The postal services of several countries, buying together by tender, need a six-axis industrial robot arm for their sorting halls. Staff now lift loaded totes from shelf to shelf, and back injuries and night shifts make the work hard to fill. The arm must take two totes at a time on a fork, turn, and set them down, sixteen hours a day. It must be able to hold its full load without a time limit. Later lots will bring other tools, so the tool face is a standard one and the full payload counts. The halls have open docks and are hosed down. The control cabinet is a separate lot and connects by two floor cables.

The maker builds heavy machinery. It can spend €300,000 on tooling for all pieces, and has no fitters who set gear mesh by hand.

| Need | Target or limit |
|---|---|
| Yearly volume | 400 |
| Payload, tool included | 150 kg, centred 300 mm ahead of the tool face |
| Reach to wrist centre | 3.20 m |
| Totes | two of 600 x 400 mm, 35 kg each, long side across, at 600 mm pitch in depth, 120 mm free beneath |
| Shelves | totes' undersides 0.8 to 3.0 m high, fronts 2.6 m from the robot's centre |
| Half-turn, full load and reach | 3 s |
| Placing | ±2 mm |
| Mass with stand and fork | 2,000 kg |
| Area fixed to the floor | 1.1 x 1.1 m |
| Sealing; air | IP67; 5 to 45 °C |
| Tool face | ISO 9409-1-160-11-M12 |
| Safety | ISO 10218-1; a trapped person can be freed by hand with the drives off |
| Price without cabinet | €75,000 |

---

**What the load asks**

The payload's centre lies 500 mm ahead of the wrist centre: 200 to the tool face and 300 beyond. It loads axis 5 with 150 x 9.81 x 0.5 = 736 Nm. With the arm stretched level it loads the elbow with 150 x 9.81 x 2.09 = 3,080 Nm and the shoulder with 150 x 9.81 x 3.37 = 4,960 Nm. The arm's own weight brings the shoulder to about 12,500 Nm, an estimate. Since the load may be held without limit, rated motor torque has to cover it, not peak torque.

**Links long enough, on a stand**

The shoulder lies 320 mm ahead of axis 1. The lower arm is 1,280 mm. The upper arm runs 1,592.5 mm to the wrist and 200 mm above the elbow, so elbow and wrist lie 1,605 mm apart. At the full lean of 85° this reaches 320 + 1,275 + 1,605 = 3,200 mm.

With the fork fully in a shelf, the wrist stands 2,385 mm from the centre. Bolted straight to the floor, the shoulder is 780 mm high, and the stretched arm lifts a tote to only about 2.78 m. A 640 mm pedestal solves that: the top shelf then takes 2,612 of the 2,885 mm between shoulder and wrist. A taller base casting would need a larger pattern. The pedestal is welded from plate and a 450 x 12 mm square tube, and its top is faced after welding.

**Carrying the shoulder's load**

Without balancing, axis 2 needs nearly twice the 6,560 Nm that its drive can hold. A counterweight giving 7,700 Nm at a 0.6 m lever weighs 1,300 kg and breaks the mass limit. I use a spring balancer behind the shoulder, pulling on a 205 mm crank of the lower arm. Steel springs need no gas charging.

Three nested springs give 112 N/mm. They are compressed 125 mm with the arm upright and 343 mm at full lean, so they pull with 14 and 38 kN. At full lean the lever is 0.20 m, which gives 7,700 Nm. At the worst lean the drive is left with an estimated 6,400 Nm.

**Six drives from three motor sizes**

Axes 1 to 3 share one 32 / 64 Nm motor, which serves the price. The bought cycloidal reducers are taken at 82 % efficiency.

- Axis 1: 32 x 178 x 0.82 = 4,670 Nm rated, 9,340 peak. The stretched arm has an inertia of about 4,200 kg m², so it accelerates at 2.2 rad/s². The motor stands beside the centre and drives a hollow gear, so that the cables can pass through the middle.
- Axes 2 and 3: 32 x 250 x 0.82 = 6,560 Nm each. Axis 3 needs an estimated 4,900.
- Axes 4 and 5: a 6.5 Nm motor, 190 : 1 and 94 % give 1,160 Nm, against the payload's 736.
- Axis 6: 4.5 x 161 x 0.82 = 594 Nm, enough for the full payload 0.4 m off the axis.

Axis 4 at 170°/s asks its motor for 5,380 rev/min, and axis 6 at 190°/s for 5,100, which the supplier must confirm.

**Spur gears in the upper arm**

Two more cycloidal reducers would do for axes 4 and 5. Three spur stages, identical on both axes, suit the price better: wheels, shafts and pinions are made in pairs for 800 trains a year. On axis 4 they also leave a hollow centre for cables.

Nobody can set the mesh, so the flanks are ground after hardening to 0.08 mm of backlash. That absorbs 0.11 mm of centre error and leaves about 0.09 mm each way at the tool face. At peak torque the slow pinion carries 2,232 / 0.12 = 18.6 kN, or 18,600 / (28 x 3 x 0.30) = 740 MPa at the tooth root. That calls for case-hardened 16MnCr5, whose tooth life at such reversing peaks has yet to be calculated. Shims set only the bearings.

**Iron near the shoulder, aluminium far out**

At 400 a year, sand patterns spare the tooling budget; metal moulds for housings of this size cost far more. The castings get 1.5° of draft, mostly 4 mm of stock on machined faces, and openings that hold their cores. Base, frame, lower arm, arm housing and upper arm tube are ductile iron. The extender and the wrist housing are A356 aluminium, because weight there loads three axes; iron would weigh 2.6 times as much. The tilt housing beyond them is small, and stays iron.

The upper arm is split into tube and extender. Eleven M12 screws hold each flange by friction: 11 x 40 kN x 0.15 x 0.106 m = 7,000 Nm against 2,232. Each flange has a round pilot for position and one diamond pin for angle. A round pin beside a pilot would fight it.

Flat covers and cable brackets are cut from sheet or plate. Shafts, pins and covers with a spigot are turned.

**A fork for two totes**

The tines are 80 x 40 x 4 mm channels, 430 mm apart inside and 510 outside, so they carry the 600 mm side. Their free length is 1,115 mm; the two totes take 1,000. Each tine bends with 35 x 9.81 x 0.5 = 172 Nm, or 12 MPa. With the totes pushed up to the fork's plate, totes and fork give 42.4 kg m about the tool face, against the rating's 45.

Friction alone is too little to keep the totes from sliding outward: even with the arm folded, 100°/s pulls them with 1.75² x 1.9 = 5.8 m/s². So each tine has a stop ahead of each tote, 20 mm high and welded on. The stops leave 120 - 80 - 20 = 20 mm for the fork to pass under the totes. They let a tote sit at most 30 mm off the plate, which adds 70 x 0.03 = 2.1 kg m and makes 44.5.

**Ends of travel**

A pin, 50 mm across in its socket, stops axis 1. The drive's peak puts 9,340 / 0.28 = 33 kN on it. A crash at full speed bends it, and it is then replaced from below; I prefer that to a damaged casting. That it still stops the stretched arm's 0.5 x 4,200 x 1.75² = 6,400 J must be worked out before release. Polyurethane pads stop axes 2 and 3. On axis 2 they and their lugs are sized for 81 kN, the drive's peak and the arm's weight. At 90°/s the payload alone brings 0.5 x 150 x 3.37² x 1.57² = 2,100 J, or 140 kN on average over the pad's 15 mm, so pads with more travel and stronger lugs on frame and lower arm are needed; axis 3 must be worked out likewise.

**Cables through moving joints**

Loose cores cross axis 1 inside a 90 mm bore. Turning 170° over 0.36 m twists them by 470° a metre, close to the 500 that the signal pair allows. The harness then climbs inside the lower arm, arches over the elbow and enters the upper arm from behind, in a polyethylene liner. The 1,258 mm liner grows by 1,258 x 0.00015 x 25 = 4.7 mm when warm and has 7 mm of room. Motor 6's leads wind on a drum, so axis 5 bends them without twisting them.

**Assembly and service**

Frame, gearbox 1 and base are joined upside down, then set on the pedestal. The balancer is loaded in a press and hung between two brackets. A press tool on its rear cover lines up the rod's ear while the pivot shaft goes in. The arm housing with its tube, and the wrist, are built on benches; the extender goes on between them. The harness is laid from the deck outward, and split seals close round it. The frame's recess cover carries the boards and comes out on long cable branches, so the battery is changed with every plug in.

**Check against the brief**

- Volume: not costed; the processes are chosen for 400 a year.
- Payload: to be tested. By calculation every axis holds it, but axis 2 is tight, at an estimated 6,400 of 6,560 Nm, and motors are commonly rated for air of 40 °C, not 45. The 6,560 sets the gearing's losses against the motor, as in lifting; while the arm stands still they help it, and 6,400 / 250 = 25.6 Nm is enough. So the shared motor is ordered with 30 Nm rated at 45 °C, which leaves 17 % for the estimate.
- Sixteen hours a day: the life of gears, bearings and springs is to be tested.
- Reach: met, 3,200 mm.
- Totes: missed, for want of a hold sideways. Length, height and moment are met, and the stops keep the totes from sliding outward. They don't keep a tall one from tipping: at full reach 100°/s pulls the outer tote with 1.75² x 4.2 = 12.9 m/s², and it goes over its stop if its centre lies more than about 0.2 x 9.81 / 12.9 = 0.15 m up. Sideways only friction holds them: even with the arm folded, 2.2 rad/s² pushes them with 2.2 x 1.9 = 4.2 m/s². Turns with totes must be slower, or made with the fork tilted; to be tested. A tote that slides off can injure someone, so before release the fork must also get a positive hold on each tote sideways. It has to grip outside the tote's 600 mm, beyond the tines, and the brief doesn't say what room the shelves leave there. Its shape must be worked out from the shelves' and totes' drawings, within the 0.5 kg m still free. The model that follows has no such hold.
- Shelves: met by geometry. With the fork withdrawn 50 mm clear of the shelf, at shoulder height, the elbow folds to 63° of its 70°. At the lowest shelf the wrist then bends to 94°. Beyond 75° the fork can meet the wrist at some rolls, so the controller must limit roll. Clearance to tall totes is to be tested.
- Half-turn: about 2.6 s, to be tested. With totes on a level fork it is missed until they are held sideways: 3 s takes at least 4 x 3.14 / 3² = 1.4 rad/s², which at full reach pushes the outer tote with 1.4 x 4.2 = 5.9 m/s², more than friction holds.
- Placing: to be tested. Play in axis 5 alone gives about 0.6 mm each way at the fork's tip, or twice that with the gears' centres 0.11 mm wide, and reducers and arm add to it. A tote that slides on the fork is out by far more: up to 30 - 12 = 18 mm outward, from the fork's screw heads to the stop, and the outer one up to 600 - 400 - 30 - 15 = 155 mm inward. So turns and strokes must stay within what friction holds.
- Mass: met, an estimated 1,709 of 2,000 kg.
- Floor area: met, 0.92 x 0.92 of 1.1 x 1.1 m.
- IP67: to be tested, and with jets too, since the halls are hosed down and the 7 covers only immersion. The connector box is only a drained rain cover; the sockets in it are sealed individually.
- Air: the liner has room up to 20 + 7 / (1,258 x 0.00015) = 57 °C; whether motors and gears heat it beyond that must be worked out. Heat in the board recess is to be tested.
- Tool face: met, with eleven M12 threads and a 12 mm pin hole on a 160 mm circle, and a 100 mm recess.
- Safety: stops, motor brakes and six release buttons are provided, but axis 2's stops are too weak for a crash at full speed. The buttons need the cabinet's 24 V, which fails in a power cut, so a rescue set comes with each robot. Its 24 V, 5 Ah battery has a hood that fits the base's power socket. With the cabinet's main switch off, it takes the power plug's place and feeds the buttons; the set has the key for the plug's two screws. Opening the brake of axis 2 or 3 can let the arm sink onto the trapped person, so the set also has a 2 t sling, which must take the arm's weight first. It goes round the extender, where the stretched arm pulls with 12,500 / 2.0 = 6,250 N when axis 2 is released and 4,900 / 0.72 = 6,800 N when axis 3 is, and hangs from a forklift or crane that the hall must keep at hand. The brief asks for freeing by hand, so the buyer must be asked whether this will do. The balancer can also drive the arm up: at full lean, with the upper arm raised and no load, it gives 7,700 Nm against about 12,500 - 4,960 - (4,900 - 3,080) = 5,720. So the set has a 2 t lashing strap too, which must tie the lower arm, just below the elbow, to the pedestal's column before axis 2 is released in such a pose. This rescue is to be tried at full load, and with the arm bare and raised. The model that follows leaves the rescue set out. Axes 4 to 6 have no stops of their own; the controller ends their travel. Conformity is to be tested.
- Price: not costed; it and the tooling must be, before release. Shared motors, paired spur trains, steel springs, sand castings and the welded pedestal serve it.
- Tooling: not costed; sand patterns serve it.

design.py (build123d, millimetres) builds the pieces and their assembly, and ends with product, the parts list, where each made piece names the folder of its shop programs. Its other words: bodies: what moves as one, the first standing still; joins: how the copies of a body hold; joints: a tree, each at 0 in the pose drawn; loops: pins that close a linkage; couples: gears, screws, belts and cables; springs: their two ends; order: each copy with the way it comes from, and how far; show: about six seconds of the product at work; stands: false if it is held, hung or bolted down; mounted: what a wall, door or bench holds; yearly: how many are made in a year; spec: the ratings, loads, sizes and flows of such a product; drives: what moves each axis; tools: tool points with their payload; harnesses: wires and cables with their ends, holds and runs, cut to length. Part 1 of 6:

FILE: design.py
"""Six-axis handling robot, 150 kg and 3.20 m, on a welded pedestal, with a fork for totes."""

from collections import namedtuple
from functools import cache
from math import acos, atan2, cos, degrees, hypot, pi, prod, radians, sin, tan

from build123d import *


# Every link is drawn in the calibration pose: x forward, y to the robot's left, z up.
# An outline is a belt round circles (u, v, radius), anticlockwise; a negative radius is a hollow.
# A profile is a row of corners (radius, height), with a fillet radius as third size where they are rounded.

# ---- Axes
SHOULDER_X, SHOULDER_Z = 320, 780
LOWER_ARM, ELBOW_RISE, FOREARM, FLANGE_X = 1280, 200, 1592.5, 200
POSE = (-82, 10, 64, -22, -75, 6)
TRAVEL = ((-170, 170), (-65, 85), (-180, 70), (-300, 300), (-130, 130), (-360, 360))
SPEED = (100, 90, 90, 170, 120, 190)
PAYLOAD_KG, LOAD_OFFSET = 150, 300

# ---- Shop sizes
DRAFT, STOCK, LEAD_IN, TWIST_POINT = 1.5, 4, 0.8, 118
PLAY, TIGHT, SHRUNK, SEAL_TIGHT = 0.04, 0.04, 0.07, 0.2  # off a pilot, on a pressed shaft or bush, on a shrunk one, on a lip seal
H6 = 0.02  # off the ground spigot of a motor or a reducer
K5, M5, N7 = 0.012, 0.024, 0.02  # on a small and a large bearing journal, off a bearing's housing
H7 = 0.03  # on the seat of a bearing that goes in with its shaft: the outer ring stands still under its load, and slides in on retaining compound
SMALL_CUP, LARGE_CUP = 0.03, 0.08  # off the seat of a tapered bearing's cup, which stays tight when the housing is warm
SLOT_PLAY, SLOT_ROOM = 0.02, 1  # the second of two dowels stands in a slot: play across it, and room at each end
LARGEST_BORED = 100  # a wider H7 bore is milled, with a spring pass
GASKET_T, JOINT_GAP, GROOVE_DEPTH, SHIM = 1, 0.8, 0.75, 0.5  # a gasket free and squeezed, an O-ring's groove in cords, a shim as drawn
PITCH = {3: 0.5, 5: 0.8, 6: 1, 8: 1.25, 10: 1.5, 12: 1.75, 16: 2, 20: 2.5, 24: 3, 30: 2}
CLEAR = {3: 3.2, 5: 5.5, 6: 6.6, 8: 9, 10: 11, 12: 13.5, 16: 17.5, 20: 24, 24: 28}
HEAD = {3: (5.5, 2.5), 5: (8.5, 4), 6: (10, 5), 8: (13, 6), 10: (16, 8), 12: (18, 10), 16: (24, 14)}  # ISO 4762: head, key
HEXAGON = {20: (30, 12.5, 18), 24: (36, 15, 21.5)}  # across flats, ISO 4017 head, ISO 4032 nut
CLINCH, CLINCH_SHANK = {5: (6.4, 8.7, 2), 6: (8.7, 11, 4)}, 0.9  # self-clinching nut: hole, body, height
PLUG_D, PLUG_PITCH, PLUG_LONG, PLUG_HEAD = 16, 1.5, 12, (21, 3, 8)  # DIN 908 M16 x 1.5
EYE_BOLT = {12: (30, 20.5), 16: (35, 27)}  # DIN 580: collar, thread; they lift 340 and 700 kg
MARK_W, MARK_LONG, MARK_DEEP = 5, 10, 2  # a pair of sync marks lines up at the zero of each axis, where the turn counts are set
Ring = namedtuple("Ring", "pcd count size length")  # a circle of screws

# ---- Pedestal
PEDESTAL = 640
FLOOR_PLATE, FLOOR_T = 920, 25
TOP_PLATE, TOP_T, TOP_CORNER = (764, 730), 35, 60
TOP_STOCK = 5  # faced off the welded and stress-relieved pedestal, flat within 0.2
TOP_HOLE = 400  # for welding and painting inside
TOP_RIM, TOP_FIXTURE = 210, 180  # the square round the hole isn't faced; under the base's hollow, it takes the fixture's screws
COLUMN, COLUMN_WALL, COLUMN_CORNER = 450, 12, 24
COLUMN_H = PEDESTAL - FLOOR_T - TOP_T
GUSSET_W, GUSSET_T = 150, 15
ANCHOR_EDGE, ANCHOR_STEP, ANCHOR_H, ANCHOR_HOLE = 410, 240, 135, 31

# ---- Base
FOOT_X, FOOT_Y, FOOT_R, FOOT_T, WAIST_R = 297, 280, 80, 46, 330
SOLE_Z, BASE_TOP, BASE_CEILING = 12, 205, 172
FOOT_BOLTS, GUIDE_PIN_AT = ((322, 245), (262, 305)), (325, 308)
GUIDE_PIN_D, GUIDE_PIN_LONG, GUIDE_PIN_SPIGOT, GUIDE_PIN_SUNK, GUIDE_PIN_PLAY = 25, 26, 16, 8, 0.3
BASE_DRUM = [(0, SOLE_Z), (312, SOLE_Z), (306, 126, 14), (258, 140, 10), (250, BASE_TOP + STOCK), (0, BASE_TOP + STOCK)]
BASE_ROOM = [(0, -40), (291, -40), (295, SOLE_Z), (290, 112, 12), (238, 126, 10), (232, 170, 14), (52, 170, 10), (50, 250), (0, 250)]
BASE_RIBS, BASE_RIB = 24, ((120, 298, 10), (198, 276, 7))  # height, reach, half thickness
BOX_REAR, BOX_FRONT, BOX_HALF, BOX_WALL, NOSE_HALF = -585, -358, 284, 26, 170
BOX_FLOOR_Z, BOX_SHEET = 14, 3
BOX_SCREWS = [(x, side * 269) for side in (-1, 1) for x in (-555, -410)]
WALL_SCREWS = [(side * 267, z) for side in (-1, 1) for z in (50, 180)]  # y, z on the connector plate
LEDGE_Z, LEDGE_SCREWS, PAD_D = 104, ((-418, -156), (-418, -216)), 24  # for the trunk's clamp and the earth screw
LID_REAR, LID_FRONT, LID_T = -627, -362, 3
TONGUE_END, TONGUE_HALF = -255, 125
TUBE_FOOT, TUBE_FOOT_PLAY, PROTECTION_BORE, PROTECTION_O_RING = (120, 190), 0.2, 90, (106, 3)
DRAIN_AT, DRAIN_D, DRAIN_O_RING, DRAIN_MOUTH = (150, 0), 12, (16, 2), (250, 187)  # gearbox 1 drains through its carrier and the base to a plug at x, z
BASE_EYES = (258, 240)  # M16 through each foot, for eye bolts from above and from below
STOP_RADIUS, STOP_LUG, STOP_LUG_TOP = 280, (-326, -252, 18), 262  # the hard stop of axis 1
# The drive's peak, 33 kN, bends the solid pin with 300 MPa and presses its socket with 150. A crash at speed bends it for good, and it is renewed from below
STOP_PIN_D, STOP_PIN_Z, STOP_SPIGOT, STOP_GROOVE = 40, (218, 350), (50, 64), (45, 14, 11)  # groove for the set screw: diameter, start, width
STOP_SLEEVE, STOP_SCREW, STOP_BLOCK = (34, 54, 48), (10, 16), 44  # the buffer on the pin's end: bore, outside, length
POWER_AT, SIGNAL_AT = (-150, 115), (-222, 70)  # y, z on the connector plate
BLANK_AT, BLANK, BLANK_WINDOW, BLANK_SCREWS = (-2, 165), (152, 168), (110, 120), (132, 148)

# ---- Frame
FRAME_FOOT, DECK = 290, 398
TURNTABLE = [(0, FRAME_FOOT - STOCK), (236, FRAME_FOOT - STOCK), (240, 318, 20), (290, 366, 25), (292, 420), (0, 420)]
DECK_RIDGE = 410
GEAR_ROOM_1 = [(0, 200), (250, 230), (250, FRAME_FOOT - STOCK), (191, FRAME_FOOT - STOCK), (191, 328, 4), (232, 334, 10), (258, 368, 6), (48, 368), (48, 450), (0, 460)]
WALL_Y, MOTOR_2_Y = -50, 66
SHOULDER_WALL = [(135, 385, 38), (250, 385, 38), (SHOULDER_X, SHOULDER_Z, 212)]
SHOULDER_DOME = [(0, -5), (202, -5), (194, 58, 14), (140, 60), (134, MOTOR_2_Y + STOCK), (0, MOTOR_2_Y + STOCK)]
GEAR_ROOM_2 = [(0, -110), (164, -110), (166, WALL_Y - STOCK), (166, WALL_Y + 12), (171, WALL_Y + 17), (171, 28, 12), (61, 32), (61, MOTOR_2_Y), (59, 120), (0, 120)]
CHIN = ((0, [(212, 374, 24), (500, 628, 18)]), (-112, [(205, 376, 18), (494, 622, 13)]), (-182, [(200, 376, 10), (214, 388, 8)]))
CRADLE = (
    (22, [(-226, 326, 31), (4, 354, 46), (-40, 585, -181), (-297, 528, 56)]),
    (0, [(-226, 326, 32), (4, 354, 47), (-40, 585, -180), (-297, 528, 57)]),
    (-140, [(-226, 338, 28), (-12, 358, 38), (-40, 585, -183), (-297, 528, 54)]),
    (-280, [(-243, 380, 26), (-60, 368, 26), (-40, 585, -186), (-297, 528, 51)]),
    (-410, [(-278, 458, 24), (-140, 405, 12), (-40, 585, -189), (-297, 528, 48)]),
)
SADDLE_Z, SADDLE_R, HORN = 600, 185, 212
SADDLE_POCKETS = (((-262, -130, -290, -26), 394), ((-270, -140, -356, -200), 432))
RECESS, RECESS_Y, RECESS_WALL, RECESS_FLOOR = (88, 336, 408, 604), 190, 27, -28
RECESS_COVER_T, RECESS_SCREWS = 10, 10
ENTRY_AT, ENTRY_BORE, ENTRY_D, ENTRY_T, ENTRY_RING = (195, 505), 80, 120, 5, Ring(106, 3, 6, 16)
ENTRY_SPIGOT, ENTRY_HOLE, ENTRY_GROOVE = (89.5, 15), 56, (84.7, -7, 4)  # for an 84.5 x 3 O-ring
MOTOR_1_ANGLE = 114
# Axes 2 and 3 run onto flat dampers, which lie on cast lugs. The drive's peak and the arm's weight give 81 kN on axis 2, and 101 or 112 kN on axis 3:
# 100 MPa in the frame's lugs, 190 in the lower arm's finger and 220 in the arm housing's horn, of the iron's 320. The pad gives half its height, and 9 stay over its screws
DAMPER_W, DAMPER_H, DAMPER_PLATE, DAMPER_SCREWS, OVERRUN = 54, 35, 5, Ring(28, 2, 6, 16), 1.5  # overrun: degrees from the end of a range to the pad
DAMPER_RADIUS, DAMPER_Y, FINGER_ANGLE, FINGER_HALF, FINGER_END = 241, -79, 25, 6.5, -56
DAMPER_LUG, DAMPER_LUG_BACK = [(36, 266, 6), (36, 180, 6), (104, 160, 6), (108, 200, 8), (56, 256, 12)], 16  # from axis 2: along the finger's way, and along its flank
FRAME_EYES, EYE_BOSS = [(-235, 130), (20, -267)], (-20, 1002, 24)  # M16 in the deck's rim, and in a boss on the shoulder: y, z, half width
BRACKET_FOOT, BRACKET_Y, BRACKET_T = (85, 175, -135), -398, 6
BRACKET_SCREWS = [(102, -222), (160, -152)]

# ---- Balancer
TRUNNION_X, TRUNNION_Z, BALANCER_Y, CRANK = -349, 638, -194, 205
CAN_REAR, CAN_SEAT, CAN_FRONT, CAN_BOSS = -150, 334, 372, (60, 209)
CAN_BANDS = [corner for start, end in ((-62, 62), (282, 318)) for corner in ((172, start), (174.5, start + 5), (174.5, end - 5), (172, end))]
CAN = [(0, CAN_REAR - STOCK), (192, CAN_REAR - STOCK), (192, -116, 8), (172, -108, 8), *CAN_BANDS, (172, 346, 22), (112, 350, 6), (106, CAN_FRONT + STOCK), (0, CAN_FRONT + STOCK)]
CAN_ROOM = [(0, -240), (200, -220), (200, CAN_REAR - STOCK), (160, CAN_REAR - STOCK), (160, CAN_SEAT, 8), (58, CAN_SEAT), (54, 348), (41, 348), (41, CAN_FRONT + STOCK), (114, CAN_FRONT + STOCK), (114, 420), (0, 432)]
LIFT_BOSS, LIFT_THREAD = (95, 22, 196), 12
CAN_RING, SLEEVE_RING, CAN_COVER_T = Ring(354, 8, 10, 30), Ring(140, 6, 10, 35), 12
CAP_D, CAP_T, CAP_HOLE, CAP_RING = 150, 5, 90, Ring(114, 4, 10, 16)  # the cap's threads also take the flange of the press tool
CAN_O_RING, CAP_O_RING, SLEEVE_GROOVE, CAP_WASHER = (325, 5), (132, 3), (85.2, -16, 4), (10.7, 16, 1.5)  # they seal the can; the sleeve's ring is 85 x 3
CAN_COVER_STOCK = 1.5  # faced off each side
VENT_AT, VENT = (0, 140), (20, 7, 9)  # the can breathes through a membrane, low in the cover; unscrewed, it drains it: across flats, head, thread
ROD_D, ROD_THREAD, ROD_STUD = 50, 30, 40
# Both studs are drawn up with 420 N m to 70 kN, against the springs' 38, on wedge-lock washers. The rod's flats never reach its bush, and a pin spanner holds the piston through the cover
ROD_WASHER, ROD_FLATS, SPANNER_PINS = (31.4, 47, 5.8), (41, 8, 32), Ring(66, 2, 12, 14)  # flats: across, from, to
ROD_GROUND, CHROME_UM, BUSH_PRESSED, WIPER = 49.94, 15, 50.03, (50, 60, 7)  # the plated rod has 0.06 of play in its bushes as they are once pressed in
SLEEVE_D, SLEEVE_FLANGE, SLEEVE_ENDS, BUSH = 90, (170, 16), (-220, 32), (50, 60, 40)
PISTON_X = -126  # spring face with the lower arm upright
PISTON_D, PISTON_T, PISTON_HUB, PISTON_STEP = 310, 22, (80, 20), (148, 10)
Spring = namedtuple("Spring", "outer wire coils free")
SPRING_FREE = 585  # hot-coiled, ground at the ends, shot-peened and preset, they see 680 MPa of about 800 (EN 13906-1); these are no steps of their own
OUTER_SPRING, MIDDLE_SPRING, INNER_SPRING = Spring(304, 28, 5.5, SPRING_FREE), Spring(240, 23, 7.25, SPRING_FREE), Spring(186, 18, 10, SPRING_FREE)  # 112 N/mm together: 14 kN upright, 38 kN at full lean
EAR_R, EAR_T, EAR_LONG, EAR_SLOT = 62, 48, 100, (-162, -230)
EAR_NECK_ROOM = (-160, -90, 23)  # in the lower arm's slot, for the ear's neck at full lean: x, z, radius
EAR_RING, EAR_COVER, GREASE_PLUG = Ring(107, 2, 6, 10), (120, 3), (6, 8)
PIVOT_Y, LUG_R = (-275, -146), 60
PIVOT_D, PIVOT_BOSS_Y, PIVOT_CAP = 50, -165, (50, 7)  # the screw clamps shoulder, bearing and spacer against the boss of the inner lug
TRUNNION_R, TRUNNION_T, TRUNNION_PIN = 76, 36, (60, 90, 5)  # pin: seat, head, head thickness
TRUNNION_SCREWS = [(-320, 540), (-274, 540), (-294, 482), (-248, 482)]
TRUNNION_DOWELS = [(-297, 556), (-271, 470)]

# ---- Lower arm
HUB_Y, HEAD_Y, ARM_PARTING, ARM_FACE, ARM_WALL = -120, -150, -175, -340, 10
HUB_R, HEAD_R = 170, 152
ARM_OUTLINE = [(0, 0, HUB_R), (-158, 225, 400), (6, LOWER_ARM, HEAD_R + 2), (-405, 330, -300)]
ARM_FACE_OUTLINE = [(0, 0, 160), (-225, 200, 400), (22, LOWER_ARM, 84), (-285, 400, -300)]
ARM_BACK, ARM_BEVEL = -153, -272
ARM_SLOPE = [(-400, 950), (-254, 1215, 200), (-232, 1480)]  # y, z
BOWL_FLOOR, HEAD_FLOOR = -165, -200
ARM_EARTH, ARM_EARTH_Y = (-20, 56), -171  # on the bowl's floor
ARM_EYES = (-50, 55)  # M12 for eye bolts, this far over axes 2 and 3
BOWL = [(0, BOWL_FLOOR - 2), (136, BOWL_FLOOR - 2, 12), (149, ARM_FACE), (147, -400), (0, -400)]
HEAD_RECESS = [(0, HEAD_FLOOR - 2), (128, HEAD_FLOOR - 2, 6), (132, -225), (129, -360), (0, -360)]
LOWER_PASSAGE, UPPER_PASSAGE = (-40, 146, -318, -196), (-12, 88, -276, -208)  # x, x, y, y
ARM_CLAMPS, ARM_CLAMP_PITCH, ARM_CLAMP_H = ((78, 240), (44, 1036)), 92, 89
ARM_PADS = ([(32, 546, 15), (72, 546, 15)], [(112, 747, 14)])
CLAMP_PADS = (*[[(ARM_CLAMPS[0][0] + side * ARM_CLAMP_PITCH / 2 + 4 * end, ARM_CLAMPS[0][1] + 14 * end, 18) for end in (-1, 1)] for side in (-1, 1)],
              [(ARM_CLAMPS[1][0] + u, ARM_CLAMPS[1][1] + v, 18) for u, v in ((46, -34), (46, 0), (-46, 0), (-46, -34))])
UPPER_PAD_HOLES = [(ARM_CLAMPS[1][0] + u, ARM_CLAMPS[1][1] - 30) for u in (-46, -16, 46)]
EDGE_PAD, EDGE_PAD_Y = [(192, 760, 14), (187, 820, 14)], -250
HEAD_PAD, PAD_H = ((68, 24), (98, -50)), 3  # three lobes and the hollows between them: how far out, radius

# ---- Arm housing, tube and extender
CASE_3_Y, MOTOR_3_Y, ELBOW_R = -95, 95, 170
GEARS_4_X, BARREL_FRONT, BARREL_R = -120, 235, 130
BARREL = [(0, -130), (BARREL_R, -130), (BARREL_R, 222, 10), (118, BARREL_FRONT + STOCK), (0, BARREL_FRONT + STOCK)]
BARREL_ROOM = [(0, -200), (60, -200), (60, -98), (117, -92, 12), (117, 160, 12), (82, 168), (82, BARREL_FRONT + STOCK), (100, BARREL_FRONT + STOCK), (100, 290), (0, 300)]
GEAR_ROOM_3 = [(0, -200), (130, -200), (132, CASE_3_Y - STOCK), (132, -42, 6), (112, -36, 6), (112, 64, 12), (61, 66), (61, MOTOR_3_Y), (59, 160), (0, 160)]
ELBOW_SUMP, ELBOW_SUMP_LIMITS = [(0, -54), (152, -54, 14), (152, 62, 14), (0, 62)], (-108, 66)  # it ends short of gear case and barrel
GEAR_CASE = [(0, 56, 74), (123, 125, 138), (226, 195, 110), (201, 283, 98), (0, 238, 148), (0, 200, 148)]  # y, z
GEAR_CASE_POCKET = [(5, 34, 30), (130, 42, 32), (5, 88, 30)]  # the oil sump stays clear of the bearing seats
GEAR_DIRECTIONS_4 = (-32, 35, 105)  # from each shaft to the next
ROOM_CORNER_OUT, ROOM_CORNER_R = 32, 50  # the oil room has a corner round each outer screw of motor 4, and a full rim between them
GEAR_COVER_H, GEAR_COVER_SCREWS, RIM = 58, 16, 18
TOP_PAD, TOP_PAD_Z, LOAD_HOLES = (-90, 228, 48), 336, [(x, y) for x in (-65, 105) for y in (-25, 25)]
ELBOW_BRACKET, ELBOW_BRACKET_SCREWS = (160, 228, -98, 98), [(176, -22), (176, 22)]
ELBOW_HORN, ELBOW_DAMPER_Y, ELBOW_LEVERS = [(229, 139, 6), (229, 212, 6), (180, 212, 6), (180, 152, 6)], -199, (183, -161)  # levers: at the rear and the front end of the range
ELBOW_RIB, ELBOW_RIB_HALF = [(222, 25, 8), (160, 86, 8), (140, -72, 8)], 25
ELBOW_BOSS, ELBOW_BOSS_HALF = (-60, -16, -192, -150), 42  # for the oil plugs of gearbox 3: x, x, z, z
BARREL_PADS = (((160, 212, 208, 246), -137), ((160, 212, 256, 286), -125))  # x, x, z, z, and the face's y
BARREL_PAD_HOLES = [(172, 271), (200, 271)]
TUBE_REAR, TUBE_FRONT, WRIST_REAR = -104, 662, 1072
ARM_FLANGE_R, ARM_FLANGE_T, ARM_PILOT, ARM_RING = 120, 26, (140, 6), Ring(212, 12, 12, 55)
ARM_WASHER, WASHER_LAND = (13, 24, 2.5), 5  # 80 N m gives 40 kN a screw: 130 MPa under a hardened washer, and 2.2 d of thread in A356-T6
ARM_GRIP = ARM_FLANGE_T + ARM_WASHER[2]
TUBE_R, TUBE_NECK_R, TUBE_SHOULDER, TUBE_STEP, SPINDLE_R = 95, 88, 240, 535, 52
TUBE_TRACK = (148, 2)  # a hardened ring carries the tube's seal: its bore, and its gap to the bearing
# The cables of motors 5 and 6 run in a liner, from the cable tube to the wall that closes the extender. It is pressed into the one and has room to grow in the other, where the grommet shuts it in; an O-ring seals each end.
# What gets in at the tube's window runs out of the drains, of which those at that wall lie flush with it
LINER, LINER_TIGHT, LINER_SEAT, LINER_PLAY, LINER_O_RING, LINER_GROOVE, LINER_CORE = (40, 2.4), 0.08, 40.5, 7, (39.5, 3), (44.8, 4), 34
LINER_LEAD_IN = (3, 15, 2)  # at each end, it opens the O-rings: length, angle, radius of its edge
REAR_GROOVE, SPINDLE_NECK, FRONT_GROOVE, EXTENDER_FLOOR, EXTENDER_BOSS = -90, -74, 1036, 1058, (32, 1026)
ARM_DRAIN_D, TUBE_DRAINS, EXTENDER_DRAINS, WRIST_O_RING = 8, (290, 610), range(15, 360, 90), (160, 3)
TUBE_ROOM = [(0, -190), (LINER_CORE / 2, -185), (LINER_CORE / 2, SPINDLE_NECK), (34, -50), (34, 170), (50, 235), (86, 275, 15), (86, TUBE_STEP - 2), (79, TUBE_STEP + 14), (79, 615), (62, 635), (62, 730), (0, 738)]
WINDOW, WINDOW_BEVEL = [(450, 0, 42), (366, 0, 42), (318, 0, 12), (366, 0, 42)], 12
NECK_BOSS = [(566, 0, 16), (588, 0, 16)]
EXTENDER_R, EXTENDER_WALL, EXTENDER_BORE, EXTENDER_COLLAR = 88, 10, 124, 52

# ---- Gear trains of axes 4 and 5: three spur stages, 190 : 1
# The flanks are ground after hardening to 0.08 of backlash, and nothing is set. That takes 0.11 of centre error: 0.04 of the seats, which are bored in one set-up
# with the cover's dowels, 0.02 of run-out and 0.02 of a cold wrist. It leaves 3 minutes of arc at the joint, or 0.09 each way at the flange.
Gear = namedtuple("Gear", "module teeth start end thinned", defaults=[0.04])  # start, end: heights over the motor's face
OUTPUT_WHEEL, SLOW_PINION = Gear(3, 80, 23, 51), Gear(3, 17, 22, 53)
SLOW_WHEEL, FAST_PINION = Gear(2, 108, 53, 71), Gear(2, 17, 51, 72)
FAST_WHEEL, MOTOR_PINION = Gear(1.5, 108, 33, 51), Gear(1.5, 17, 31, 52, 0.06)
STAGES = ((OUTPUT_WHEEL, SLOW_PINION), (SLOW_WHEEL, FAST_PINION), (FAST_WHEEL, MOTOR_PINION))
CENTRE_GEAR, PINION_1 = Gear(2.5, 110, 36, 62, 0.05), Gear(2.5, 22, 34, 60, 0.05)
CASE_FLOOR, CASE_RIM, SHAFT_END, SHAFT_RELIEF, SHAFT_BOSS_R = 19, 73, 6, (36, 2), 34
SLOW_SEAT, FAST_SEAT, SHAFT_COLLAR = 42, 24, 26  # the slow wheel's shrink fit alone holds 700 N m, against 484 at the motor's peak
Key = namedtuple("Key", "form wide high long sunk")  # DIN 6885, tight in a P9 seat; drawn at the nominal width
SLOW_KEY, FAST_KEY, KEYWAY = Key("AB", 12, 8, 16, 5), Key("A", 8, 7, 14, 4), 3.3
HUB_END, HUB_SHOULDER, HUB_COLLAR, HUB_PILOT, HUB_BORE = -16, 21, 112, (60, 5), 45
HUB_RING, HUB_SINK, TRUNNION_FLANGE = Ring(80, 12, 10, 65), 21, 10
HUB_CAP, HUB_O_RING = (100, 10), (54, 3)  # they keep the oil out of the hubs of axes 5 and 4
CABLE_TUBE_BORE, CABLE_TUBE_ENDS, CABLE_TUBE_LIP = 37, (16, 92), 3  # the lip stops the liner, and stays behind its bore

# ---- Wrist
CHEEK, FORK_END, CHEEK_BOSS = 100, -228, (85, 86)
RIGHT_CHEEK, LEFT_CHEEK, LEFT_RIM = [(0, 0, 148), (-360, 0, 112)], [(0, 0, 112), (-360, 0, 102)], 150
CHEEK_HOLLOW = [(0, -1), (44, -1), (32, 5, 10), (0, 5)]  # inside the right cheek, it clears the turning disc at each end of axis 5
WRIST_NECK = ((-490, -120, 120, 120, 119), (-455, -138, 126, 121, 104), (-410, -158, 136, 122, 78), (-365, -166, 140, 122, 56), (-300, -160, 130, 116, 50))  # x, y, y, half height, corner
MOTOR_BAY = [(-310, 0, 60), (-362, 0, 82)]
WRIST_ROOM = [(-278, -76, 34), (-278, 76, 34), (-352, 0, 100)]
RIGHT_COVER_H, RIGHT_COVER_SCREWS, COVER_STRIP = 18, 22, [(0, 0, 76), (-355, 0, 56)]
COVER_PIPS = ((-212, 33), (-102, -40))
LEFT_COVER_H, LEFT_COVER_SCREWS, COVER_FLANGE, COVER_WALL = 40, 12, 8, 6
LEFT_HUB_R, LEFT_HUB_H = 80, 30  # the left bearing is packed with grease between two seals
# The leads of motor 6 are clamped to a drum on the left trunnion, and wind on and off it as axis 5 turns
DRUM_D, DRUM_BORE, DRUM_FLOOR, DRUM_TOP, DRUM_TURN, CLAMP_POST = 106, 38, 47, 76, -45, (6, 10, 9)  # post of the fixed clamp: thread, across flats, stud
DRUM_FLANGE, LOOP_GUIDE = (138, 4), (73, 150, 5, 2)  # a horseshoe rib in the cover keeps them on the drum: radius, legs, thickness, level of its edge
TILT_REAR, TILT_FRONT, TILT_BOSS_R = -70, 135, 56
TILT_BODY = ((TILT_REAR - STOCK, 78, 48), (55, 80, 52), (88, 84, 80), (112, 95, 94), (TILT_FRONT + STOCK, 95, 94))  # x, half width, corner
TILT_ROOM, TILT_COVER_H, TILT_COVER_RING = (55, 20), 42, Ring(158, 4, 6, 20)
# Tool flange ISO 9409-1-160-11-M12
DISC_D, DISC_T, DISC_HUB, DISC_RECESS, DISC_SINK, TOOL_RING = 200, 18, 144, (100, 8), (14.5, 16), Ring(160, 12, 12, 30)
DISC_WASHER = (8.4, 13, 1.5)

# ---- Fork
FORK_HALF, FORK_PLATE_T, TINE, TINE_TOP, TINE_ENDS = 215, 15, (80, 40, 4), -20, (-75, 1130)
TOTE_STOP, TOTE_STOPS = (32, 20, 15), (445, 1045)  # across, high, thick; a tote has 30 between plate and stop, of which the fork's screw heads take 12
SENSOR, SENSOR_X, SENSOR_FOOT, SENSOR_PITCH = (50, 22, 46), -15, 5, 64  # under the tilt housing, it looks between the tines

# ---- Bought units
Motor = namedtuple("Motor", "side corners flange body length spigot shaft bore ring o_ring rated peak kg")
LARGE = Motor(190, 250, 20, 176, 305, (130, 6), 40, (24, 40), Ring(215, 4, 12, 35), (140, 3), 32, 64, 30)
MEDIUM = Motor(120, 152, 12, 112, 195, (95, 4), 25, (16, 28), Ring(130, 4, 8, 25), (102, 3), 6.5, 12.5, 9)
SMALL = Motor(100, 132, 10, 92, 175, (80, 3), 20, (12, 20), Ring(115, 4, 6, 20), (85, 3), 4.5, 11, 6)
MOTOR_BOX, MOTOR_COVER_H, MOTOR_COVER_RING, MOTOR_COVER_O_RING = (190, 60), 24, Ring(196, 4, 5, 20), (169.5, 3)
MOTOR_EAR_R, MOTOR_EAR_T = 9, 14  # the cover's screws stand outside its O-ring, in ears that are tapped through
SOCKET_LONG, ELBOW_SOCKET = 20, (42, 15, 36)  # the medium motor has angled sockets on its tail
Reducer = namedtuple("Reducer", "flange thick sink nose pilot back out carrier spigot bore case_ring out_ring o_ring ratio kg")
REDUCER_1 = Reducer(464, 80, 14, 400, (390, 15), 38, 85, 340, (200, 8), 124, Ring(426, 24, 12, 90), Ring(300, 18, 16, 60), (400, 3), 35.6, 82)
REDUCER_2 = Reducer(400, 36, 0, 336, (340, 15), 62, 70, 290, (160, 8), 50, Ring(370, 24, 12, 60), Ring(216, 18, 16, 70), (345, 3), 250, 62)
REDUCER_3 = Reducer(326, 28, 0, 268, (272, 12), 48, 55, 238, (140, 8), 50, Ring(300, 16, 12, 50), Ring(212, 24, 12, 70), (275, 3), 250, 38)
REDUCER_6 = Reducer(190, 32, 9, 156, (150, 10), 45, 37, 136, (60, 4), 26, Ring(170, 16, 8, 40), Ring(124, 24, 8, 25), (153, 2), 161, 9)
BODY_STEP, BODY_SPARE = 4, 3  # behind its pilot, the cored room is cut clear of a reducer's body: this much narrower than the pilot, and deeper than the body. That of gearbox 2 is cored 7 clear
REDUCER_6_PLUG, REDUCER_6_PLUG_Z, REDUCER_6_PLUG_ANGLES = (10, 8), 11, (45, 225)  # to fill and drain it
DOWEL, COVER_DOWEL, TOOL_DOWEL, BRACKET_DOWEL, WASHER_24 = (10, 24), (6, 16), (12, 24), (16, 40), (25, 44, 4)
DIAMOND_LAND, DIAMOND_WAIST, P6 = 1.5, 8, 0.02  # a diamond pin: width of its head's two lands, across its relieved corners, and on its shank
EARTH_WASHER = (6.4, 11, 1)
SHAFT_BEARING, HUB_BEARING, TUBE_BEARING, EAR_BEARING, TRUNNION_BEARING = (20, 42, 15), (100, 140, 25), (130, 180, 32), (40, 90, 23), (50, 90, 28)
SHAFT_SHIM, HUB_SHIM = (20, 28), (100, 112)
HUB_RELIEF, CHEEK_SEAL = (130, 4), (100, 120, 6)  # shoulder and cage room of a 32920 bearing (DIN 5418), and the seal behind it in each cheek
HUB_SEAL, COLLAR_SEAL, TUBE_SEAL, CABLE_TUBE_SEAL, EAR_SEAL = (100, 120, 8), (112, 140, 8), (160, 190, 13), (45, 60, 8), (50, 68, 8)
CENTRE_BEARING, CENTRE_BEARING_AT, TUBE_BEARING_X = (120, 150, 16), 16, 183

# ---- Electrics
CORES_D, TRUNK_D, ENTRY_BUNDLE_D, ARM_BUNDLE_D, WRIST_BUNDLE_D, LARGE_BUNDLE_D, MOTOR_BUNDLE_D = 27, 34, 31, 29, 19, 18, 13
GROMMET_LONG, GROMMET_PLATE, GROMMET_SEAT, MEMBRANE, RUBBER_TIGHT = 18, 3, (45, 22), 1, 1.2  # seat: at both ends of the upper arm
GROMMET_SWELL = 2.8  # on the diameter of a grommet once it is clamped
CLAMP_W, CLAMP_BAND, CLAMP_TAB = 20, 3, 13
BOARD_T, SPACER = 1.6, 10
MEASURING_BOARD, BRAKE_BOARD = (140, 72), (160, 44)
MEASURING_BOARD_AT, BRAKE_BOARD_AT, BATTERY_AT = (196, 477), (212, 547), (290, 477)
BOARD_HOLE_INSET, BUTTON_PITCH, BUTTON_ROW, BUTTON_HOLE = 5, 22, 10, 12
GUARD, GUARD_SLOT, GUARD_SCREW_X = (176, 44), (132, 22), 78  # the boots end 4 under its face
BATTERY = (18, 50)


# ---------------------------------------------------------------- planes, sketches and features

SUB = Mode.SUBTRACT
UP = (Align.CENTER, Align.CENTER, Align.MIN)
SLOPE = tan(radians(DRAFT))


def top(z, x=0, y=0):
    return Plane((x, y, z), (1, 0, 0), (0, 0, 1))


def under(z, x=0, y=0):
    return Plane((x, y, z), (1, 0, 0), (0, 0, -1))


def right(y, x=0, z=0):
    return Plane((x, y, z), (1, 0, 0), (0, -1, 0))


def left(y, x=0, z=0):
    return Plane((x, y, z), (1, 0, 0), (0, 1, 0))


def front(x, y=0, z=0):
    return Plane((x, y, z), (0, 1, 0), (1, 0, 0))


def rear(x, y=0, z=0):
    return Plane((x, y, z), (0, 1, 0), (-1, 0, 0))


def moved(plane, u, v, height=0):
    return Plane(plane.from_local_coords((u, v, height)), plane.x_dir, plane.z_dir)


def reverse(plane):
    return Plane(plane.origin, plane.x_dir, -plane.z_dir)


def flipped(spots):
    """Points or an outline as they lie on the reverse of their plane."""
    return [(u, -v, *rest) for u, v, *rest in reversed(spots)]


def polar(radius, angle, about=(0, 0)):
    return about[0] + radius * cos(radians(angle)), about[1] + radius * sin(radians(angle))


def spots_of(ring, phase=0.5):
    return [polar(ring.pcd / 2, 360 * (k + phase) / ring.count) for k in range(ring.count)]


def pinned(ring):
    """A ring whose first place takes the dowel: that place, and the screws' places."""
    spots = spots_of(ring, ring.count / 4)
    return spots[:1], spots[1:]


def cover_spots(spots):
    """Of the places round a gear cover, the two that take dowels, and those of the screws."""
    dowels = spots[::len(spots) // 2]
    return dowels, [spot for spot in spots if spot not in dowels]


def corners(u, v):
    return [(u, -v), (u, v), (-u, v), (-u, -v)]


def oblong(u0, u1, v0, v1, r):
    return [(u1 - r, v0 + r, r), (u1 - r, v1 - r, r), (u0 + r, v1 - r, r), (u0 + r, v0 + r, r)]


def square(half, r):
    return oblong(-half, half, -half, half, r)


def ridged(four):
    """An oblong whose top and bottom have draft from a parting at u = 0."""
    (u1, v0, r), (_, v1, _), (u0, _, _), _ = four
    rise = 1.5 * SLOPE * max(u1, -u0)
    return [*four[:2], (0, v1 + rise, r), *four[2:], (0, v0 - rise, r)]


def disc(d, u=0, v=0):
    return [(u, v, d / 2)]


def grown(circles, by):
    return [(u, v, r + by) for u, v, r in circles]


def belt(circles):
    """Each arc of an outline: its circle, and the angles at which the belt meets and leaves it."""
    leave = [degrees(atan2(b[1] - a[1], b[0] - a[0]) - acos((a[2] - b[2]) / hypot(b[0] - a[0], b[1] - a[1]))) for a, b in zip(circles, circles[1:] + circles[:1])]
    return [(c, leave[k - 1], leave[k - 1] + (leave[k] - leave[k - 1]) % (360 if c[2] > 0 else -360)) for k, c in enumerate(circles)]


def outline(circles, plane=Plane.XY):
    with BuildSketch(plane) as sketch:
        if len(circles) == 1:
            with Locations(circles[0][:2]):
                Circle(circles[0][2])
        else:
            arcs = [[polar(c[2], angle, c) for angle in (a, (a + b) / 2, b)] for c, a, b in belt(circles)]
            with BuildLine():
                for arc, following in zip(arcs, arcs[1:] + arcs[:1]):
                    ThreePointArc(*arc)
                    Line(arc[2], following[0])
            make_face()
    return sketch.sketch


def along(circles, count):
    """Evenly spaced points on an outline, from the middle of its first arc."""
    edge, (circle, a, b) = outline(circles).wire(), belt(circles)[0]
    start = edge.param_at_point((*polar(circle[2], (a + b) / 2, circle), 0))
    return [(round(p.X, 1), round(p.Y, 1)) for p in (edge.position_at((start + k / count) % 1) for k in range(count))]


def polygon(points, plane=Plane.XY):
    with BuildSketch(plane) as sketch:
        with BuildLine():
            Polyline(*[p[:2] for p in points], close=True)
        make_face()
        for u, v, radius in (p for p in points if len(p) == 3):
            fillet(sketch.vertices().sort_by_distance((u, v, 0))[0], radius)
    return sketch.sketch


def turn(profile, plane=Plane.XY, mode=Mode.ADD):
    """Revolves a profile about the plane's normal."""
    revolve(polygon(profile, Plane(plane.origin, plane.x_dir, -plane.y_dir)), Axis(plane.origin, plane.z_dir), mode=mode)


def steps(*lands, bore=0, edge=LEAD_IN):
    """The profile of a shaft with lands (diameter, from, to), chamfered at both ends."""
    points = [(d / 2, z) for d, *ends in lands for z in ends]
    (r0, z0), (r1, z1), r = points[0], points[-1], bore / 2
    inside = [(r + edge, z1), (r, z1 - edge), (r, z0 + edge), (r + edge, z0)] if bore else [(0, z1), (0, z0)]
    return [(r0 - edge, z0), (r0, z0 + edge), *points[1:-1], (r1, z1 - edge), (r1 - edge, z1), *inside]


def lofted(on, levels, first=0, last=0, ruled=True):
    """A body through outlines at several levels, with the edges of its first and last face rounded."""
    with BuildPart() as part:
        loft([outline(circles, on(level)) for level, circles in levels], ruled=ruled)
        for (level, _), radius in ((levels[0], first), (levels[-1], last)):
            if radius:
                fillet(edges_on(part, on(level)), radius)
    return part.part


def edges_on(part, plane):
    return [e for e in part.edges() if all(abs(plane.to_local_coords(e @ t).Z) < 1e-3 for t in (0, 0.3, 1))]


def drafted(on, circles, widest, *ends, edge=0):
    """A cast body with this outline at its widest level, and draft from there to one end or two."""
    with BuildPart() as part:
        for end in ends:
            way = on(end).origin - on(widest).origin
            half = Solid.extrude(outline(circles, on(widest)).face(), way)
            sides = [face for face in half.faces() if abs(face.normal_at().dot(way)) < 1e-6]
            add(half.draft(sides, Plane(on(widest).origin, z_dir=way), DRAFT))
        if edge:
            fillet([e for end in ends for e in edges_on(part, on(end))], edge)
    return part.part


def teeth(gear, plane=Plane.XY):
    """A 20 degree involute gear, with a tooth on its x axis."""
    pitch = gear.module * gear.teeth / 2
    base, tip, root = pitch * cos(radians(20)), pitch + gear.module, pitch - 1.25 * gear.module
    foot = max(base, root)

    def half(r):
        roll = [tan(a) - a for a in (radians(20), acos(base / r))]
        return degrees((pi * gear.module / 2 - gear.thinned) / (2 * pitch) + roll[0] - roll[1])

    radii = (foot, foot + 0.45 * (tip - foot), tip)
    edges = []
    for k in range(gear.teeth):
        at, step = 360 * k / gear.teeth, 360 / gear.teeth
        for side in (-1, 1):
            edges.append(Edge.make_three_point_arc(*[polar(r, at + side * half(r)) for r in radii]))
            if foot > root:
                edges.append(Edge.make_line(polar(root, at + side * half(foot)), polar(foot, at + side * half(foot))))
        edges.append(Edge.make_line(polar(tip, at - half(tip)), polar(tip, at + half(tip))))
        edges.append(Edge.make_line(polar(root, at + half(foot)), polar(root, at + step - half(foot))))
    return plane.offset(gear.start) * Face(Wire(edges))


# Machined features. Each plane is the finished face, with its normal toward the tool.
Facing = namedtuple("Facing", "name plane outline high")  # all that stands over the plane inside the outline
Seat = namedtuple("Seat", "name plane d depth down", defaults=[0])  # a fitted bore with its lead-in, or without one if it begins far down another
Holes = namedtuple("Holes", "name plane spots d depth kind point", defaults=[140])  # kind: drill, ream, tap, plug, or sink (a spot face, depth upward)
Groove = namedtuple("Groove", "name plane o_ring")
Slot = namedtuple("Slot", "name plane outline depth")  # with fitted flanks


def faced(name, plane, d, high=STOCK):
    return Facing(name, plane, disc(d), high)


def tapped(name, plane, ring, grip, spots=None):
    return Holes(name, plane, spots or spots_of(ring), ring.size, ring.length - grip + 2 * PITCH[ring.size], "tap")


def dowelled(plane, spots, size=DOWEL):
    return Holes("dowel", plane, spots, size[0], size[1] / 2 + 0.5, "ream")


def dowel_pair(plane, first, second, d, depth):
    """The first dowel places a piece. The second only sets its angle, in a slot that points at the first."""
    heading = degrees(atan2(first[1] - second[1], first[0] - second[0]))
    return [Holes("dowel", plane, [first], d, depth, "ream"), Slot("dowel slot", plane, [(*polar(end * SLOT_ROOM, heading, second), (d + SLOT_PLAY) / 2) for end in (-1, 1)], depth)]


def piloted(name, plane, spigot, spare=1):
    d, high = spigot
    return Seat(f"{name} pilot", plane, d, high + spare)


def oil_holes(plane, spots, depth, high=STOCK):
    return [Holes("oil plug faces", plane, spots, PLUG_HEAD[0] + 3, high, "sink"), Holes("oil plugs", plane, spots, PLUG_D, depth, "plug")]


def pad_holes(name, plane, spots):
    """Cast pads that are faced, left bare of paint and tapped M6."""
    return [Holes(f"{name}, face", plane, spots, PAD_D + 4, 2, "sink"), Holes(name, plane, spots, 6, 13, "tap")]


def lifting_holes(plane, spots, size, high=2):
    """Spot-faced threads for eye bolts DIN 580."""
    collar, long = EYE_BOLT[size]
    return [Holes("eye bolt faces", plane, spots, collar + 1, high, "sink"), Holes("eye bolts", plane, spots, size, long + 1.5 * PITCH[size], "tap")]


def sync_notch(plane, rim, angle):
    """A sync mark across the rim of a round face."""
    return Facing("sync mark", plane.offset(-MARK_DEEP), [(*polar(r, angle), MARK_W / 2) for r in (rim - MARK_LONG, rim + MARK_W)], MARK_DEEP)


def sync_dimple(plane, point=TWIST_POINT):
    return Holes("sync mark", plane, [(0, 0)], MARK_W, MARK_DEEP, "drill", point)


def pilot_hole(cut):
    """Diameter and depth of the drilled hole that comes before a tap or a reamer."""
    if cut.kind == "ream":
        return cut.d - (0.2 if cut.d <= 13 else 0.5), cut.depth + 0.6
    pitch = PLUG_PITCH if cut.kind == "plug" else PITCH[cut.d]
    return round(cut.d - pitch + 0.01, 1), cut.depth + 2 * pitch


def hole_profile(cut):
    r, cone = cut.d / 2, tan(radians(90 - cut.point / 2))
    if cut.kind == "sink":
        return [(0, 0), (r, 0), (r, cut.depth + 1), (0, cut.depth + 1)]
    if cut.kind == "drill":
        return [(0, 0), (r, 0), (r, -cut.depth), (0, -cut.depth - r * cone)]
    d, depth = pilot_hole(cut)
    if cut.kind == "ream" and (cut.d <= 13 or cut.point == TWIST_POINT):  # reamed down to the drill's cone
        return [(0, 0), (r, 0), (r, (r - d / 2) * cone - depth), (0, -depth - d / 2 * cone)]
    return [(0, 0), (r, 0), (r, -cut.depth), (d / 2, -cut.depth), (d / 2, -depth), (0, -depth - (d <= 25) * d / 2 * cone)]


def machine(cuts):
    """Cuts the features into the part that is being built."""
    for cut in cuts:
        if isinstance(cut, Facing):
            extrude(outline(cut.outline, cut.plane), cut.high + 1, dir=cut.plane.z_dir, mode=SUB)
        elif isinstance(cut, Groove):
            groove(cut.o_ring, cut.plane)
        elif isinstance(cut, Slot):
            prism(cut.outline, cut.plane, -cut.depth, SUB)
        elif isinstance(cut, Seat) and cut.down:
            bores([(0, 0)], cut.d, -cut.depth, 0, cut.plane)
        elif isinstance(cut, Seat):
            r = cut.d / 2
            turn([(0, 0.2), (r + LEAD_IN + 0.2, 0.2), (r, -LEAD_IN), (r, -cut.depth), (0, -cut.depth)], cut.plane, SUB)
        else:
            tool = turned(hole_profile(cut))
            with Locations(*[moved(cut.plane, *spot) for spot in cut.spots]):
                add(tool, mode=SUB)


def machined(body, cores, cuts):
    """A casting: its body less its cores, and then its machined features."""
    with BuildPart() as part:
        add(body)
        for core in cores:
            add(core, mode=SUB)
        machine(cuts)
    return part.part


def turned(profile, plane=Plane.XY):
    with BuildPart() as part:
        turn(profile, plane)
    return part.part


def bores(spots, d, start, end, plane=Plane.XY):
    with Locations(*[moved(plane, u, v, min(start, end)) for u, v in spots]):
        Cylinder(d / 2, abs(end - start), align=UP, mode=SUB)


def prism(circles, plane, amount, mode=Mode.ADD):
    extrude(outline(circles, plane), amount, dir=plane.z_dir, mode=mode)


# ---------------------------------------------------------------- places that follow from the sizes


def centres(wheel, pinion):
    return wheel.module * (wheel.teeth + pinion.teeth) / 2


def meshed(wheel, pinion, phase, direction):
    """The angle of a pinion that lies in that direction from a wheel."""
    return direction + 180 + (180 - (phase - direction) * wheel.teeth) / pinion.teeth


def train(phase, directions):
    """Centre and angle of output wheel, slow shaft, fast shaft and motor."""
    shafts = [((0, 0), phase)]
    for (wheel, pinion), direction in zip(STAGES, directions):
        at, phase = shafts[-1]
        shafts.append((polar(centres(wheel, pinion), direction, at), meshed(wheel, pinion, phase, direction)))
    return shafts


def dowel_of(reducer):
    return [polar((reducer.spigot[0] + reducer.out_ring.pcd) / 4 - 2, 0)]


def case_dowel(reducer):
    return [polar(reducer.case_ring.pcd / 2, -90)]


TRAIN_4, TRAIN_5 = train(-POSE[3], [-a for a in GEAR_DIRECTIONS_4]), train(-POSE[4], [180] * 3)
GEARS_4, GEARS_5 = rear(GEARS_4_X, 0, ELBOW_RISE), right(-CHEEK)
SHOULDER = (SHOULDER_X, SHOULDER_Z)
CASE_1, CASE_2, CASE_3, CASE_6 = under(FRAME_FOOT), right(WALL_Y, *SHOULDER), right(CASE_3_Y), front(TILT_FRONT)
MOTOR_1 = Plane((*polar(centres(CENTRE_GEAR, PINION_1), MOTOR_1_ANGLE), DECK), (*polar(1, MOTOR_1_ANGLE - 90), 0), (0, 0, 1))
MOTOR_2 = Plane((SHOULDER_X, MOTOR_2_Y, SHOULDER_Z), (-1, 0, 0), (0, 1, 0))
MOTOR_3, MOTOR_6 = left(MOTOR_3_Y), rear(TILT_FRONT - REDUCER_6.back)

MOTOR_4, MOTOR_5 = reverse(moved(GEARS_4, *TRAIN_4[3][0])), reverse(moved(GEARS_5, *TRAIN_5[3][0]))
REDUCER_6_PORTS = [Plane(Rot(0, 0, angle) * front(REDUCER_6.flange / 2 - 0.5, 0, REDUCER_6_PLUG_Z).location) for angle in REDUCER_6_PLUG_ANGLES]


def stop_plane(joint, heading, flank, lever):
    """A flank that passes this far from the joint meets a damper along x; the damper's seat is x = 0."""
    return Plane(joint.location * Rot(0, 0, heading) * Pos(flank + DAMPER_H, lever))


SHOULDER_STOPS = [stop_plane(right(DAMPER_Y, *SHOULDER), 90 - end - FINGER_ANGLE - side * (FINGER_HALF + OVERRUN + 90), 0, side * DAMPER_RADIUS) for side, end in zip((-1, 1), TRAVEL[1])]
ARM_HEAD, *ARM_FLANKS = belt(ARM_OUTLINE)[2]
ELBOW_STOPS = [stop_plane(right(ELBOW_DAMPER_Y), flank + end + side * OVERRUN, ARM_HEAD[2] + polar(ARM_HEAD[0], flank)[0], lever)
               for side, end, flank, lever in zip((-1, 1), TRAVEL[2], ARM_FLANKS[::-1], ELBOW_LEVERS)]
FINGER = polar(DAMPER_RADIUS, 90 - FINGER_ANGLE)

# The crank pin lies on the line from the trunnions to axis 2 while the lower arm is upright.
PIVOT = polar(-CRANK, degrees(atan2(SHOULDER_Z - TRUNNION_Z, SHOULDER_X - TRUNNION_X)))
EAR_HOME = hypot(SHOULDER_X - TRUNNION_X, SHOULDER_Z - TRUNNION_Z) - CRANK


def balancer_at(lean):
    """The balancer's tilt and the rod's stroke for a lean of the lower arm."""
    pin = (Pos(SHOULDER_X - TRUNNION_X, 0, SHOULDER_Z - TRUNNION_Z) * Rot(0, lean, 0) * Pos(PIVOT[0], 0, PIVOT[1])).position
    return degrees(atan2(pin.Z, pin.X)), pin.length - EAR_HOME


BALANCER_TILT, STROKE = balancer_at(POSE[1])
SPRING_FITTED = CAN_SEAT - PISTON_X - STROKE


def clamp_plane(plane, u, v, heading):
    """A cable clamp's screw stands at the origin; the cable runs along x, on the side of y."""
    return Plane(plane.location * Pos(u, v) * Rot(0, 0, heading))


BASE_CLAMP = clamp_plane(top(LEDGE_Z), *LEDGE_SCREWS[0], 20)
DECK_CLAMP = clamp_plane(top(DECK + BRACKET_T), 106, -172, -66)
SHOULDER_CLAMP = clamp_plane(left(BRACKET_Y + BRACKET_T), 172, -592, -56)
ELBOW_CLAMPS = [clamp_plane(top(TOP_PAD_Z + BRACKET_T), 176, y, heading) for y, heading in ((-82, -130), (82, -90))]
MOTOR_3_CLAMPS = [clamp_plane(MOTOR_3.offset(STOCK / 2), *polar(143, angle), angle - 90) for angle in (0, 112)]
WRIST_CLAMPS = [clamp_plane(left(CHEEK + CASE_FLOOR - 2), *place) for place in ((-236, -36, 180), (-165, 50, 0))]
POST_H = DRUM_FLOOR - CASE_FLOOR + 2


# ---------------------------------------------------------------- base

FEET = corners(FOOT_X, FOOT_Y)
FOOT_HOLES = [spot for bolt in FOOT_BOLTS for spot in corners(*bolt)]
GUIDE_PINS = corners(*GUIDE_PIN_AT)[1::2]
WALL_STOCK = 6
BOX = oblong(BOX_REAR - WALL_STOCK, BOX_FRONT, -BOX_HALF, BOX_HALF, 12)


@cache
def base_body():
    waists = [(2 * WAIST_R, 0), (0, 2 * WAIST_R - 10), (-2 * WAIST_R, 0), (0, 10 - 2 * WAIST_R)]
    plate = [circle for foot, waist in zip(FEET, waists) for circle in ((*foot, FOOT_R), (*waist, -WAIST_R))]
    rib = lofted(top, [(z, [(reach - r, 0, r), (235, 0, r)]) for z, reach, r in BASE_RIB], last=4)
    with BuildPart() as part:
        add(drafted(top, plate, SOLE_Z, FOOT_T + 2, edge=8))
        add([drafted(top, [(*foot, FOOT_R - 4)], SOLE_Z, -STOCK) for foot in FEET])
        turn(BASE_DRUM)
        with PolarLocations(0, BASE_RIBS, 180 / BASE_RIBS):
            add(rib)
        add(drafted(top, oblong(BOX_FRONT - 30, -150, -NOSE_HALF, NOSE_HALF, 20), SOLE_Z, BASE_TOP - 5, edge=10))
        add(drafted(top, BOX, SOLE_Z, BASE_TOP + STOCK))
        add(drafted(top, oblong(*STOP_LUG[:2], -STOP_LUG[2], STOP_LUG[2], 12), BASE_TOP - 10, STOP_LUG_TOP, edge=6))
    return part.part


@cache
def base_core():
    inside = BOX_HALF - BOX_WALL
    with BuildPart() as part:
        turn(BASE_ROOM)
        add(drafted(top, oblong(BOX_FRONT - 80, -120, BOX_WALL - NOSE_HALF, NOSE_HALF - BOX_WALL, 25), SOLE_Z, -30, BASE_CEILING - 4, edge=12))
        add(drafted(top, oblong(BOX_REAR - 60, BOX_FRONT - BOX_WALL, -inside, inside, 20), SOLE_Z, -36, BASE_TOP + 40))
        x, y = LEDGE_SCREWS[0]
        prism(oblong(x - 16, BOX_FRONT, -BOX_HALF, y + 14, 14), top(LEDGE_Z - PAD_H), -20, SUB)
        bores(LEDGE_SCREWS, PAD_D, LEDGE_Z - PAD_H, LEDGE_Z + 2)
    return part.part


DRAIN_FACE = front(DRAIN_MOUTH[0], 0, DRAIN_MOUTH[1])
